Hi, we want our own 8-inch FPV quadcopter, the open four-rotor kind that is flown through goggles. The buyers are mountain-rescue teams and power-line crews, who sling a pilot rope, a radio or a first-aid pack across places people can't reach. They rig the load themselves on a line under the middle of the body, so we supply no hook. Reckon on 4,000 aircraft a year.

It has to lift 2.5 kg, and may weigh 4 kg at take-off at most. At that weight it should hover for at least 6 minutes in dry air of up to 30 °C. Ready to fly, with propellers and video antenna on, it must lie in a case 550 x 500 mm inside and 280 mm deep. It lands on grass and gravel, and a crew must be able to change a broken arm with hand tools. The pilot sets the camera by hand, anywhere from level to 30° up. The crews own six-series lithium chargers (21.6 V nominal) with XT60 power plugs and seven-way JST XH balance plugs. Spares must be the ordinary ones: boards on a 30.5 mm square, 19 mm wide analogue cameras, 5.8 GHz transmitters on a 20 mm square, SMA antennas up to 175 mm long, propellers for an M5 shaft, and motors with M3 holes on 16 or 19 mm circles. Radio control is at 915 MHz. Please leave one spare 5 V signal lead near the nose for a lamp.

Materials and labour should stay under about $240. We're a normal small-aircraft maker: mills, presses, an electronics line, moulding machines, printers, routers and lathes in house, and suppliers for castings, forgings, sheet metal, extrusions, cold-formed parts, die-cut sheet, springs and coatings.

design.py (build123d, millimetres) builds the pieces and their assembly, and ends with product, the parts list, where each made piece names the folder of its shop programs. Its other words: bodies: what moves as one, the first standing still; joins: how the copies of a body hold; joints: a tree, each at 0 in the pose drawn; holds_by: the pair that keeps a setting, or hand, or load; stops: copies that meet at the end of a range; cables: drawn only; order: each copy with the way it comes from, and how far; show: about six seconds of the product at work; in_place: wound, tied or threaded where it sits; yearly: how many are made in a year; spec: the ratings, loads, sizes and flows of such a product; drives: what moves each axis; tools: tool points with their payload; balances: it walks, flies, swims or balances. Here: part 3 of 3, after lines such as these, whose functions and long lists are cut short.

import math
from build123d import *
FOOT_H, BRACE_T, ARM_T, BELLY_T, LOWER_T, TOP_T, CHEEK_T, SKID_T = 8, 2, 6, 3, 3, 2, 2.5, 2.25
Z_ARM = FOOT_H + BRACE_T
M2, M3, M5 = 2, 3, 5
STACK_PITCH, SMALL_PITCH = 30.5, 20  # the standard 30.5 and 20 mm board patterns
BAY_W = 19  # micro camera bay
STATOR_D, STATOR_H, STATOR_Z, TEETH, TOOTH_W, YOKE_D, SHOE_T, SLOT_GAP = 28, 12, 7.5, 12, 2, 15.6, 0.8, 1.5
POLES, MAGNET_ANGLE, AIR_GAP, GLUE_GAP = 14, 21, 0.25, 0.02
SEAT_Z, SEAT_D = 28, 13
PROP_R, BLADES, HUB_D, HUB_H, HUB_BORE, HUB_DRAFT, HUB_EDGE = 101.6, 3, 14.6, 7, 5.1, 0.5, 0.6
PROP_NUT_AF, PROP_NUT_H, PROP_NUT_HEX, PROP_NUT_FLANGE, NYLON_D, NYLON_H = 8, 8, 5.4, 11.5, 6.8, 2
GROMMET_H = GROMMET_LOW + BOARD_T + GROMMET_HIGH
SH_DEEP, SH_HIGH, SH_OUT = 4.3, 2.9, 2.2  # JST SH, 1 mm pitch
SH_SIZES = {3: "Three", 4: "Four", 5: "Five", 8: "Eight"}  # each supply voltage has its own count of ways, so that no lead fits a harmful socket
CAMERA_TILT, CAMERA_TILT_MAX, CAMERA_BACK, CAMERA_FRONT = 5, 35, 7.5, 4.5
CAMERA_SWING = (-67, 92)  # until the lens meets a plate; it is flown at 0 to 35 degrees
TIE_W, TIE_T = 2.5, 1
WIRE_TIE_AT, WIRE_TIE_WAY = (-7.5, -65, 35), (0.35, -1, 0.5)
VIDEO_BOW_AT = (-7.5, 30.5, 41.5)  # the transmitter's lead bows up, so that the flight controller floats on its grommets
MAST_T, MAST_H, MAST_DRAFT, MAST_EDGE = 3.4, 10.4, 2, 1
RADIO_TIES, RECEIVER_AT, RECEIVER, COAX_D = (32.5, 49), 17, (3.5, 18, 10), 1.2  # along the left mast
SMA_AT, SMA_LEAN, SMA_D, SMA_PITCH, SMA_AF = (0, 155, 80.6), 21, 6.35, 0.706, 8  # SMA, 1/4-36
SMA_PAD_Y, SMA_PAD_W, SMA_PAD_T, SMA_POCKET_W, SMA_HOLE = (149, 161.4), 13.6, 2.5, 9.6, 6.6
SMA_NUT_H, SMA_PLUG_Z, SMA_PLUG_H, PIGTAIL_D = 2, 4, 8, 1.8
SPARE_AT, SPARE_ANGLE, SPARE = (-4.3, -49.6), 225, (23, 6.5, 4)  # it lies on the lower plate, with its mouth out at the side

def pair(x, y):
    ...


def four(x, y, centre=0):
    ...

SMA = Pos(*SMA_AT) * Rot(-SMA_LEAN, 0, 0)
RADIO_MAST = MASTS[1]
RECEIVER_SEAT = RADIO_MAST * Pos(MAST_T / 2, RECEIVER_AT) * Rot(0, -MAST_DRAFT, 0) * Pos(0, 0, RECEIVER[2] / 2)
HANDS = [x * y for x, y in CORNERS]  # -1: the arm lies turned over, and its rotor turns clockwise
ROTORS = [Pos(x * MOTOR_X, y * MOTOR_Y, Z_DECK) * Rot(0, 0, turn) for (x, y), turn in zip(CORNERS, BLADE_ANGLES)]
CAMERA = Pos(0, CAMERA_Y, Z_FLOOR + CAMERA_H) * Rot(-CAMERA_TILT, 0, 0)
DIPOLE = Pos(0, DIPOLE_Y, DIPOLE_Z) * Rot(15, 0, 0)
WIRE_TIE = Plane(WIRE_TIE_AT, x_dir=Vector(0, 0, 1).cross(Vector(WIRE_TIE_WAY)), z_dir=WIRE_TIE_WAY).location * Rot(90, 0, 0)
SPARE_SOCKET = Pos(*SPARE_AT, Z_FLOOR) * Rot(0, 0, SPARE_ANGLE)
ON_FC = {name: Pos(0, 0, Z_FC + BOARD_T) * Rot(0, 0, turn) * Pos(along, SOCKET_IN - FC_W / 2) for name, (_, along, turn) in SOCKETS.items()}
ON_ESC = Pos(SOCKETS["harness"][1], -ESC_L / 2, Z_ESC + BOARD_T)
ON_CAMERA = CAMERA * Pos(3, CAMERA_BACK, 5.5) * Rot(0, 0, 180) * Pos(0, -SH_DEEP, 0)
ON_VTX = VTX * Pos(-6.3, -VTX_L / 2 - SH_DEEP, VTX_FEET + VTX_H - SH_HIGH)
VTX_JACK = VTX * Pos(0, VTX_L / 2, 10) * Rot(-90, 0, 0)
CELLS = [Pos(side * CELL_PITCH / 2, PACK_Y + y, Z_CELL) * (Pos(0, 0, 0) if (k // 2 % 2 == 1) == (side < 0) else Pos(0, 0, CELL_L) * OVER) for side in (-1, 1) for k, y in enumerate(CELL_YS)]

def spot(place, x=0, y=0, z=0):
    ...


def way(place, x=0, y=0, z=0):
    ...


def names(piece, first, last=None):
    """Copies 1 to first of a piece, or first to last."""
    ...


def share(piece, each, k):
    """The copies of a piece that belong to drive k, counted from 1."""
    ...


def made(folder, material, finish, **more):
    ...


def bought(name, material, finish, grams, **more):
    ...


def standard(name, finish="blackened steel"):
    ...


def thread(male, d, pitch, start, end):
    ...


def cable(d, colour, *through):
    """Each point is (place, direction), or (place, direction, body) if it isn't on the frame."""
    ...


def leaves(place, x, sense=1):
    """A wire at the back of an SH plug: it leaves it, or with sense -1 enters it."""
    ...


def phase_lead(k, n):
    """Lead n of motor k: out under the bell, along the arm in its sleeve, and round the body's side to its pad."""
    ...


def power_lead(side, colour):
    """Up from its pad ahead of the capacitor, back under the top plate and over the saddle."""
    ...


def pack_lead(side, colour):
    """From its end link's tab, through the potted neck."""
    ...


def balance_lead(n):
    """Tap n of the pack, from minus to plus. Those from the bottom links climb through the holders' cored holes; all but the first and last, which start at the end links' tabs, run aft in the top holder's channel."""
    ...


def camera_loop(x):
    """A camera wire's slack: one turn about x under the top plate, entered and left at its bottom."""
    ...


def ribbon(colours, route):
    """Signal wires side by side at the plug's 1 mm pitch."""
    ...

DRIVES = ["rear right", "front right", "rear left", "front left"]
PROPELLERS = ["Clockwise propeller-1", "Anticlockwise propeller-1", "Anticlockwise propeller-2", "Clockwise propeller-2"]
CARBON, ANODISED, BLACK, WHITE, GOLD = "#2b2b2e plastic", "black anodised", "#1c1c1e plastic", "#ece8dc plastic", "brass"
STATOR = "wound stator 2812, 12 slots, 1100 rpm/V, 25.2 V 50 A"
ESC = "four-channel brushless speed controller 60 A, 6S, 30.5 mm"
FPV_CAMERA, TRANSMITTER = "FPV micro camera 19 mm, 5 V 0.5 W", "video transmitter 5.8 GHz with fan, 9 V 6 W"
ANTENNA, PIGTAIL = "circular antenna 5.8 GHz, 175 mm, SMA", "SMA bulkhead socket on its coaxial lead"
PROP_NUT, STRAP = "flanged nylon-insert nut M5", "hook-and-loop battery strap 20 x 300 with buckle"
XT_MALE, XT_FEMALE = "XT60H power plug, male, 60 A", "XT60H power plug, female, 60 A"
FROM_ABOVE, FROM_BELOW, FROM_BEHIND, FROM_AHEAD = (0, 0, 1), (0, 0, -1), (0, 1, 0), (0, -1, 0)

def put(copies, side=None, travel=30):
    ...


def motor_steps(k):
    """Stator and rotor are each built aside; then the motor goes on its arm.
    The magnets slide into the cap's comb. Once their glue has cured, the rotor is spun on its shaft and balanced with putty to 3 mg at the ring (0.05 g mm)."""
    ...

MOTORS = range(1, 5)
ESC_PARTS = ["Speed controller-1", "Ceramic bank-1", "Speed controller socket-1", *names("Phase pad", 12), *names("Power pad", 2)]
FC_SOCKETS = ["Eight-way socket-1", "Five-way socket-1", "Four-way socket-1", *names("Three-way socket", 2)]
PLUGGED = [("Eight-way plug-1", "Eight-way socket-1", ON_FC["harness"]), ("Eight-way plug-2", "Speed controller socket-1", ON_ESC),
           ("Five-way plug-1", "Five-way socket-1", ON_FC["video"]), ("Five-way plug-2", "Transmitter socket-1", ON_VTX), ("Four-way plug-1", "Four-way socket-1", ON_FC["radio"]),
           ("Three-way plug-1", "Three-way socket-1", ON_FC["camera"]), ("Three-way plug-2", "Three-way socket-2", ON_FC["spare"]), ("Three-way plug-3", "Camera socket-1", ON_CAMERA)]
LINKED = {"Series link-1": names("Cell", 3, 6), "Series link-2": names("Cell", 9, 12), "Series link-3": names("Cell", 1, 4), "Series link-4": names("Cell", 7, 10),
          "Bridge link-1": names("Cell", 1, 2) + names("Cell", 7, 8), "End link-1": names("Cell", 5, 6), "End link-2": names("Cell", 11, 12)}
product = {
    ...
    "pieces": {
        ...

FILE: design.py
        "Bell cap": made("bell_cap", "aluminium 7075-T6", ANODISED),
        "Rotor ring": made("rotor_ring", "mild steel S235", "#333336 paint"),
        "Shaft": made("shaft", "stainless steel 420", "stainless steel"),
        "Clockwise propeller": made("clockwise_propeller", "PA6-GF30", "#3e3f44 plastic"),
        "Anticlockwise propeller": made("anticlockwise_propeller", "PA6-GF30", "#3e3f44 plastic"),
        "Flight controller": made("flight_controller", "FR4", BLACK),
        "Battery pad": made("battery_pad", "rubber EPDM", "black rubber"),
        "Cell holder": made("cell_holder", "PC-ABS V0", BLACK),
        "Series link": made("series_link", "copper", "copper"),
        "Bridge link": made("bridge_link", "copper", "copper"),
        "End link": made("end_link", "copper", "copper"),
        "Bottom insulator": made("bottom_insulator", "PC V0", BLACK),
        "Top insulator": made("top_insulator", "card", "#4d7a62 card"),
        "Front insulator": made("front_insulator", "PET", "#2a2a2e plastic"),
        "Rear insulator": made("rear_insulator", "PET", "#2a2a2e plastic"),
        "Stator core": bought(STATOR, "electrical steel", "#4f9a5c paint", 21),
        "Stator winding": bought(STATOR, "copper", "copper", 17),
        "Magnet": bought("arc magnet N52H 12 x 5.5 x 1.2", "NdFeB", "nickel", 0.58),
        "Balancing putty": bought("two-part epoxy balancing putty", "epoxy", "#3f7fd0 plastic", 0.005),
        "Bearing outer ring": standard("BEARING 685", "steel"),
        "Bearing inner ring": standard("BEARING 685", "steel"),
        "O-ring": standard("ORING 5x1", "black rubber"),
        "Shaft washer": standard("ISO7089 M3", "steel"),
        "Shaft screw": standard("ISO7380 M3x5"),
        "Top screw": standard("ISO7380 M3x8"),
        "Motor screw": standard("ISO7380 M3x10"),
        "Brace screw": standard("ISO7380 M3x10"),
        "Arm bolt": standard("ISO7380 M3x14"),
        "Standoff bolt": standard("ISO7380 M3x18"),
        "Stack screw": standard("ISO7380 M3x25"),
        "Skid screw": standard("ISO10642 M3x12"),
        "Camera screw": standard("ISO4762 M2x6"),
        "Camera washer": standard("DIN137 M2"),
        "Transmitter screw": standard("ISO4762 M2x8"),
        "Brace nut": standard("CLINCH M3", "zinc steel"),
        "Stack nut": standard("ISO4032 M3"),
        "Stack lock nut": standard("ISO10511 M3"),
        "Press nut": standard("CLINCH M3", "zinc steel"),
        "Propeller nut": bought(PROP_NUT, "steel", "blackened steel", 2.2, threads=[thread(False, M5, 0.8, (0, 0, 0), (0, 0, PROP_NUT_H - NYLON_H))]),
        "Nut insert": bought(PROP_NUT, "PA6", "#b9c6dc plastic", 0.04),
        "Arm sleeve": bought("heat-shrink tube 25 mm, 3:1", "polyolefin", "#38383e plastic", 1.4, flexible=True),
        "Grommet": bought("flight controller damping grommet M3", "silicone", "#e2cf1c rubber", 0.15),
        "Speed controller": bought(ESC, "FR4", BLACK, 11),
        "Ceramic bank": bought(ESC, "ceramic", "#b98a5c plastic", 0.8),
        "Phase pad": bought(ESC, "copper", GOLD, 0.08),
        "Power pad": bought(ESC, "copper", GOLD, 0.3),
        "Speed controller socket": bought(ESC, "PA6", WHITE, 0.2),
        "Capacitor": bought("electrolytic capacitor 1000 uF 35 V, low ESR, 10 x 20", "aluminium", BLACK, 2.8),
        "Capacitor pad": bought("double-sided foam pad 8 x 12 x 5", "foam", "black rubber", 0.1),
        **{f"{word}-way socket": bought(f"JST SH socket SM0{ways}B-SRSS-TB", "PA6", WHITE, 0.03 * ways) for ways, word in SH_SIZES.items()},
        **{f"{word}-way plug": bought(f"JST SH plug SHR-0{ways}V-S", "PBT", WHITE, 0.02 * ways) for ways, word in SH_SIZES.items()},
        "Camera": bought(FPV_CAMERA, "aluminium", BLACK, 7, threads=[thread(False, M2, 0.4, (x, 0, 0), (0.65 * x, 0, 0)) for x, _ in pair(BAY_W / 2, 0)]),
        "Camera socket": bought(FPV_CAMERA, "PA6", WHITE, 0.1),
        "Lens cap": bought("lens cap 14 mm", "LDPE", "#454547 plastic", 0.5),
        "Video transmitter": bought(TRANSMITTER, "aluminium", "#242228 paint", 22, threads=[thread(False, M2, 0.4, (x, y, 0), (x, y, 6)) for x, y in four(SMALL_PITCH / 2, SMALL_PITCH / 2)]),
        "Transmitter socket": bought(TRANSMITTER, "PA6", WHITE, 0.1),
        "Transmitter jack": bought(TRANSMITTER, "brass", GOLD, 0.4),
        "Transmitter tie": bought("cable tie 2.5 x 160, nylon, 80 N", "PA6", BLACK, 0.4, flexible=True),
        "Mast tie": bought("cable tie 2.5 x 100, nylon, 80 N", "PA6", BLACK, 0.2, flexible=True),
        "Lead tie": bought("cable tie 2.5 x 100, nylon, 80 N", "PA6", BLACK, 0.2, flexible=True),
        "Wire tie": bought("cable tie 2.5 x 100, nylon, 80 N", "PA6", BLACK, 0.1, flexible=True),
        "Spare tie": bought("cable tie 2.5 x 100, nylon, 80 N", "PA6", BLACK, 0.2, flexible=True),
        "Receiver": bought("radio control receiver 915 MHz, sleeved, 5 V 0.5 W", "FR4", BLACK, 1.2),
        "Control antenna": bought("T dipole antenna 915 MHz", "TPE", BLACK, 3),
        "Antenna socket": bought(PIGTAIL, "brass", GOLD, 3, threads=[thread(True, SMA_D, SMA_PITCH, (0, 0, -SMA_PAD_T), (0, 0, SMA_PLUG_Z + 4.5))]),
        "Coax sleeve": bought(PIGTAIL, "polyolefin", BLACK, 0.1),
        "Antenna washer": bought("SMA toothed lock washer 1/4", "brass", GOLD, 0.1),
        "Antenna nut": bought("SMA panel nut 1/4-36", "brass", GOLD, 0.4, threads=[thread(False, SMA_D, SMA_PITCH, (0, 0, 0), (0, 0, SMA_NUT_H))]),
        "Antenna plug": bought(ANTENNA, "brass", "nickel", 2.4, threads=[thread(False, SMA_D, SMA_PITCH, (0, 0, 0), (0, 0, 4.5))]),
        "Antenna stem": bought(ANTENNA, "copper", "#2c2c2e plastic", 7),
        "Antenna cap": bought(ANTENNA, "PC-ABS", "#3c3c40 plastic", 3),
        "Cell": bought("lithium-ion cell 18650, tabless, flat top, 3.6 V 3000 mAh 60 A, 9 mOhm", "steel", "#8a5f9e plastic", 46.5),
        "Cell ring": bought("self-adhesive insulating ring for 18650", "card", "#4d7a62 card", 0.05),
        "Pack wrap": bought("PVC heat-shrink tube, 120 mm laid flat", "PVC", "#2e2e33 plastic", 14, flexible=True),
        "Neck sleeve": bought("adhesive-lined heat-shrink tube 32 mm, 4:1", "polyolefin", "#2e2e33 plastic", 0.6, flexible=True),
        "Strain relief": bought("soft two-part polyurethane potting compound", "polyurethane", "black rubber", 4),
        "Strap": bought(STRAP, "fabric", "#26262a fabric", 5),
        "Strap tab": bought(STRAP, "rubber", "#f7e017 rubber", 0.8),
        "Buckle": bought(STRAP, "steel", "nickel", 2),
        "Power plug": bought(XT_MALE, "PA6", "#f5c040 plastic", 1.4),
        "Power plug cover": bought(XT_MALE, "PA6", "#6b6d75 plastic", 0.7),
        "Power plug contact": bought(XT_MALE, "brass", GOLD, 1.2),
        "Pack plug": bought(XT_FEMALE, "PA6", "#f5c040 plastic", 3.6),
        "Pack plug cover": bought(XT_FEMALE, "PA6", "#6b6d75 plastic", 0.7),
        "Balance plug": bought("JST XH plug XHP-7", "PA6", "white plastic", 0.6),
        "Spare socket": bought("three-pin lead socket, 2.54 mm", "PBT", BLACK, 0.8),
    },
    "bodies": {
        "frame": ["Lower plate-1"],
        **{f"{name} rotor": [*[f"{piece}-{k}" for piece in ("Shaft", "Bell cap", "Rotor ring", "Balancing putty", "O-ring", "Shaft washer", "Shaft screw", "Propeller nut", "Nut insert")],
                             *share("Magnet", POLES, k), *share("Bearing inner ring", 2, k), PROPELLERS[k - 1]] for k, name in zip(MOTORS, DRIVES)},
        "camera": ["Camera-1", "Camera socket-1", "Lens cap-1", "Three-way plug-3", *names("Camera screw", 2), *names("Camera washer", 2)],
    },

    # Every screw in a tapped hole, the shafts' end screws too, is set with medium thread lock, which is not listed as a join
    "joins": [
        *[[copy, "Lower plate-1", "press"] for copy in names("Press nut", 4)],
        *[[copy, f"Side brace-{k}", "press"] for k in (1, 2) for copy in share("Brace nut", 4, k)],
        *[[f"Foot-{k}", f"Arm-{k}", "glue"] for k in MOTORS],  # acrylic transfer tape, on primed rubber
        *[join for k in MOTORS for join in (
            [f"Stator core-{k}", f"Motor base-{k}", "glue"], [f"Shaft-{k}", f"Bell cap-{k}", "press"], [f"Rotor ring-{k}", f"Bell cap-{k}", "glue"],
            [f"Arm sleeve-{k}", f"Arm-{k}", "crimp"],  # shrunk on by heat
            *[[copy, f"Motor base-{k}", "press"] for copy in share("Bearing outer ring", 2, k)],
            *[[copy, f"Rotor ring-{k}", "glue"] for copy in [*share("Magnet", POLES, k), f"Balancing putty-{k}"]])],
        *[["Capacitor-1", copy, "solder"] for copy in names("Power pad", 2)],
        ["Capacitor pad-1", "Lower plate-1", "glue"], ["Capacitor-1", "Capacitor pad-1", "glue"],
        *[[copy, "Flight controller-1", "solder"] for copy in FC_SOCKETS],
        *[[plug, socket, "press"] for plug, socket, _ in PLUGGED],  # held by their side ribs, and pulled out by hand
        ["Lens cap-1", "Camera-1", "press"],
        *[[bracket, post, "press"] for bracket in ("Dipole bracket-1", "Mast bracket-1") for post in names("Tail standoff", 2)],  # on their crush ribs
        ["Control antenna-1", "Dipole bracket-1", "snap"],
        ["Receiver-1", "Mast bracket-1", "glue"],  # double-sided tape
        *[[copy, "Mast bracket-1", "tie"] for copy in [*names("Mast tie", 2), "Lead tie-1"]],
        ["Transmitter tie-1", "Video transmitter-1", "tie"],
        ["Spare tie-1", "Lower plate-1", "tie"], ["Spare tie-1", "Spare socket-1", "tie"],
        ["Battery pad-1", "Top plate-1", "glue"],
        ["Bottom insulator-1", "Cell holder-1", "glue"], ["Top insulator-1", "Cell holder-2", "glue"],  # self-adhesive sheets
        *[["Strain relief-1", copy, "glue"] for copy in ("Top insulator-1", "Rear insulator-1")],
        ["Neck sleeve-1", "Strain relief-1", "crimp"],  # shrunk on by heat
        *[[strip, cell, "weld"] for strip, cells in LINKED.items() for cell in cells],  # laser spot welds
        *[[f"Cell ring-{k}", f"Cell-{k}", "glue"] for k in range(1, 13)],
        *[[cell, holder, "glue"] for cell in names("Cell", 12) for holder in names("Cell holder", 2)],  # so that no shaking reaches the welds
        ["Strap-1", "Pack wrap-1", "tie"], ["Strap-1", "Top plate-1", "tie"],  # drawn tight through its buckle and closed by hook and loop
    ],
    "joints": [
        *[{"name": name, "type": "hinge", "on": "frame", "moves": f"{name} rotor", "at": list(spot(place, z=STATOR_Z)), "axis": [0, 0, hand]} for name, place, hand in zip(DRIVES, ROTORS, HANDS)],
        {"name": "camera tilt", "type": "hinge", "on": "frame", "moves": "camera", "at": list(spot(CAMERA)), "axis": [-1, 0, 0],
         "range": list(CAMERA_SWING), "holds_by": ["Camera washer-1", "Camera plate-1"]},  # set with both screws slack, then clamped
    ],
    "stops": [{"joint": "camera tilt", "at": end, "between": ["Lens cap-1", copy]} for end, copy in zip(CAMERA_SWING, ("Lower plate-1", "Top plate-1"))],
    # 1100 rpm/V gives 8.7 mN m an ampere in the winding: 0.25 N m at 30 A, 0.42 N m at 50 A. The peak only changes a rotor's speed, at part duty and for some 50 ms,
    # while the opposite rotors brake. A propeller takes 0.04 N m at 7,000 rpm to hover the bare aircraft, 0.13 N m at 12,400 rpm to hover 4 kg,
    # and 0.24 N m at 17,000 rpm, where it lifts 18.6 N and needs 17.5 V; the pack then gives 18.1 V at its nominal charge
    "drives": [{"joint": name, "by": [f"Stator core-{k}", f"Rotor ring-{k}"], "rated": 0.25, "peak": 0.42, "speed": 102000} for k, name in zip(MOTORS, DRIVES)],
    "tools": [{"on": "Belly plate-1", "at": [0, 0, Z_ARM - BELLY_T], "payload_kg": 2.5}],  # the rated load; the aircraft has no fitting for it
    # Rails. Pack, 21.6 V (25.2 V full), 32 mOhm with its leads, cells good for 120 A: straight by 12 AWG leads and the XT60 pair to the speed controller and its capacitor.
    #   It has no protection board, which would stop the rotors in the air, and not yet the fuse that it needs at the cells. The flight controller warns of low voltage, and the charger balances it.
    #   Each motor: one 60 A channel of the speed controller, by three 18 AWG leads; no brake and no encoder (the idle phase is sensed).
    #   Pack voltage, ground, four throttle signals, current and telemetry: the eight-wire harness to the flight controller, with its 2 A fuse, 28 V suppressor and two 65 V converters.
    #   9 V 1 A from the flight controller: video transmitter and its fan, by the five-wire lead (9 V, ground, the video's own ground, video, control); coaxial lead to the SMA socket.
    #   5 V 1 A from the flight controller: camera (5 V, ground, video), receiver (5 V, ground, two serial wires; coaxial lead to the dipole) and the spare lead.
    #   3.3 V 0.6 A on the flight controller: processor, gyroscope, barometer and memory.
    #   Stop: the radio's arming switch or loss of signal ends the throttle signals; the XT60, drawn unplugged, is the hard disconnect.
    "cables": [
        *[phase_lead(k, n) for k in range(4) for n in range(3)],
        power_lead(-1, "red"), power_lead(1, "black"), pack_lead(-1, "black"), pack_lead(1, "red"),
        *[balance_lead(n) for n in range(7)],
        *ribbon(["red", "black", "yellow", "blue", "white", "white", "white", "white"], lambda x: [
            leaves(ON_ESC, x), (spot(ON_ESC, x, -SH_OUT - 4.5, SH_HIGH / 2 + GROMMET_H / 2), (0, 0, 1)), leaves(ON_FC["harness"], x, -1)]),
        *ribbon(["red", "orange", "yellow"], lambda x: [
            leaves(ON_FC["camera"], x), ((x - 7.3, -37, 36), (0, -1, -0.15)), ((x - 11.5, -52, 31), (0, -1, 0)),
            *[(spot(WIRE_TIE, x, along), WIRE_TIE_WAY) for along in (-TIE_W, TIE_W)], *camera_loop(x),
            (*leaves(ON_CAMERA, -x, -1), "camera")]),
        *ribbon(["red", "black", "black", "yellow", "white"], lambda x: [
            leaves(ON_FC["video"], x), (spot(Pos(*VIDEO_BOW_AT), -x), (0, 1, 0)), leaves(ON_VTX, -x, -1)]),
        *ribbon(["red", "black", "white", "yellow"], lambda x: [
            leaves(ON_FC["radio"], x), ((8.3, 36, 39 + x), (0, 1, 0.2)), ((12, 60, 41 + x), (0.1, 1, 0)), ((15.2, 97, 42 + x), (0, 1, 0.2)),
            (spot(RECEIVER_SEAT, RECEIVER[0] / 2, -RECEIVER[1] / 2, x), way(RADIO_MAST, y=1))]),
        *ribbon(["red", "brown", "orange"], lambda x: [
            leaves(ON_FC["spare"], x), ((27 + x, -15, 37), (0, -1, 0)), ((19 + 0.5 * x, -40 - 0.8 * x, 33), (-0.7, -0.7, -0.2)),
            (spot(SPARE_SOCKET, 0, x, SPARE[2] / 2), way(SPARE_SOCKET, 1))]),
        cable(PIGTAIL_D, "black", (spot(VTX_JACK, z=6), (0, 1, 0)), ((0, 102, 29), (0, 1, 0)), ((0, 132, 46), (0, 0.75, 0.65)), *[(spot(SMA, z=-SMA_PAD_T - z), way(SMA, z=1)) for z in (14, 7)]),
        cable(COAX_D, "black", (spot(DIPOLE, y=11), way(DIPOLE, y=1)), ((1, 156, 38), (0.1, 0.1, 1)), (spot(RADIO_MAST, -3.4, RADIO_TIES[1] + 3, -1), way(RADIO_MAST, 0, 0.15, 1)),
              (spot(RADIO_MAST, -2.8, RADIO_TIES[1] + 4.5, MAST_H - 2), way(RADIO_MAST, 0.3, 0, 1)),
              *[(spot(RADIO_MAST, 0, along, MAST_H + COAX_D / 2), way(RADIO_MAST, y=-1)) for along in (RADIO_TIES[1], RADIO_TIES[0])],
              (spot(RECEIVER_SEAT, RECEIVER[0] / 2, RECEIVER[1] / 2, RECEIVER[2] / 2 - 0.5), way(RADIO_MAST, 0.5, -1, -0.3))),
    ],
    "order": [
        put("Lower plate-1"), put(names("Press nut", 4), FROM_ABOVE), put(names("Stack screw", 4), FROM_BELOW), put(names("Stack nut", 4), FROM_ABOVE),
        *[put(copy, FROM_BELOW) for copy in names("Arm", 4)], put("Belly plate-1", FROM_BELOW), put(names("Arm bolt", 4), FROM_BELOW),
        put(["Chin plate-1", "Tail plate-1"], FROM_BELOW), put(names("Standoff", 6) + names("Tail standoff", 2), FROM_ABOVE), put(names("Standoff bolt", 4) + names("Skid screw", 4), FROM_BELOW),
        *[step for k in (1, 2) for step in ({"group": f"brace {k}", "steps": [put(f"Side brace-{k}"), put(share("Brace nut", 4, k), FROM_BELOW)]}, put(f"@brace {k}", FROM_BELOW))],
        put(names("Brace screw", 8), FROM_ABOVE), put(names("Foot", 4), FROM_BELOW),
        *[step for k in MOTORS for step in motor_steps(k)],
        {"put": names("Arm sleeve", 4), "in_place": "shrunk"},  # slipped loose over the arms before the braces go on, and shrunk now over the motor leads
        put("Capacitor pad-1", FROM_ABOVE),
        {"group": "speed controller", "steps": [put(ESC_PARTS), put(names("Grommet", 4), FROM_ABOVE), put("Capacitor-1", FROM_ABOVE)]}, put("@speed controller", FROM_ABOVE, 40),
        {"group": "flight controller", "steps": [put("Flight controller-1"), put(FC_SOCKETS, FROM_ABOVE), put(names("Grommet", 5, 8), FROM_ABOVE)]}, put("@flight controller", FROM_ABOVE),
        put(names("Stack lock nut", 4), FROM_ABOVE),
        put(["Video transmitter-1", "Transmitter socket-1", "Transmitter jack-1"], FROM_ABOVE, 40), put(names("Transmitter screw", 4), FROM_BELOW),
        {"put": ["Transmitter tie-1"], "in_place": "tied"},
        put("Dipole bracket-1", FROM_ABOVE, 40), put("Control antenna-1", FROM_BELOW, 15), put("Mast bracket-1", FROM_ABOVE), put("Receiver-1", (1, 0, 0)),
        {"put": names("Mast tie", 2), "in_place": "tied"},
        put(["Antenna socket-1", "Coax sleeve-1"], way(SMA, z=-1), 14), put("Antenna washer-1", way(SMA, z=1)), put("Antenna nut-1", way(SMA, z=1)),
        put(["Antenna plug-1", "Antenna stem-1", "Antenna cap-1"], way(SMA, z=1)),
        put(names("Camera plate", 2), FROM_ABOVE, 45), put(["Camera-1", "Camera socket-1"], FROM_AHEAD, 40),
        *[put(f"Camera {piece}-{k}", (side, 0, 0)) for k, side in ((1, -1), (2, 1)) for piece in ("washer", "screw")],
        *[put(plug, way(place, y=-1), 4) for plug, _, place in PLUGGED],
        put(["Power plug-1", "Power plug cover-1", *names("Power plug contact", 2)], FROM_ABOVE, 40), put("Spare socket-1", FROM_ABOVE),
        {"put": ["Lead tie-1", "Wire tie-1", "Spare tie-1"], "in_place": "tied"},
        put("Top plate-1", FROM_ABOVE), put(names("Top screw", 8), FROM_ABOVE), put("Battery pad-1", FROM_ABOVE),
        *[{"group": f"cell {k}", "steps": [put(f"Cell-{k}"), put(f"Cell ring-{k}", way(place, z=1))]} for k, place in enumerate(CELLS, 1)],
        # Both leads and all seven taps are soldered to their links on the bench, clear of the weld slits; only then are the links welded, so no iron comes near a cell
        {"group": "pack", "steps": [put("Cell holder-1"), *[put(f"@cell {k}", FROM_ABOVE) for k in range(1, 13)], put("Cell holder-2", FROM_ABOVE),
                                    put([*names("Series link", 2), "Bridge link-1"], FROM_BELOW), put([*names("Series link", 3, 4), *names("End link", 2)], FROM_ABOVE),
                                    put("Bottom insulator-1", FROM_BELOW), put("Top insulator-1", FROM_ABOVE), put("Front insulator-1", FROM_AHEAD), put("Rear insulator-1", FROM_BEHIND),
                                    {"put": ["Strain relief-1"], "in_place": "poured"}, {"put": ["Neck sleeve-1"], "in_place": "shrunk"}, {"put": ["Pack wrap-1"], "in_place": "shrunk"}]},
        put("@pack", FROM_ABOVE, 40), put(["Pack plug-1", "Pack plug cover-1"], FROM_ABOVE), put("Balance plug-1", (1, 0, 0)),
        put("Buckle-1", FROM_ABOVE), {"put": ["Strap-1", "Strap tab-1"], "in_place": "threaded"},
        put("Lens cap-1", way(CAMERA, y=-1)), put(PROPELLERS, FROM_ABOVE),
        *[put([f"Propeller nut-{k}", f"Nut insert-{k}"], FROM_ABOVE) for k in MOTORS],
    ],
    "show": [
        {"move": {"camera tilt": CAMERA_TILT_MAX - CAMERA_TILT}, "seconds": 1},
        {"move": {name: 360 for name in DRIVES}, "seconds": 1.5},
        {"move": {name: 2160 for name in DRIVES}, "seconds": 3, "steady": True},
        {"move": {"camera tilt": 0}, "seconds": 0.8},
    ],
    "spec": {"grams": 1500, "volts": 21.6,
             "loads": [*[{"on": copy, "newtons": 21, "way": [0, 0, 1], "at": list(spot(place, z=SEAT_Z + HUB_H))} for copy, place in zip(PROPELLERS[:2], ROTORS)],
                       *[{"joint": name, "newton_metres": 0.42} for name in DRIVES[:2]]]},  # a rotor of each hand; the other two are alike
}
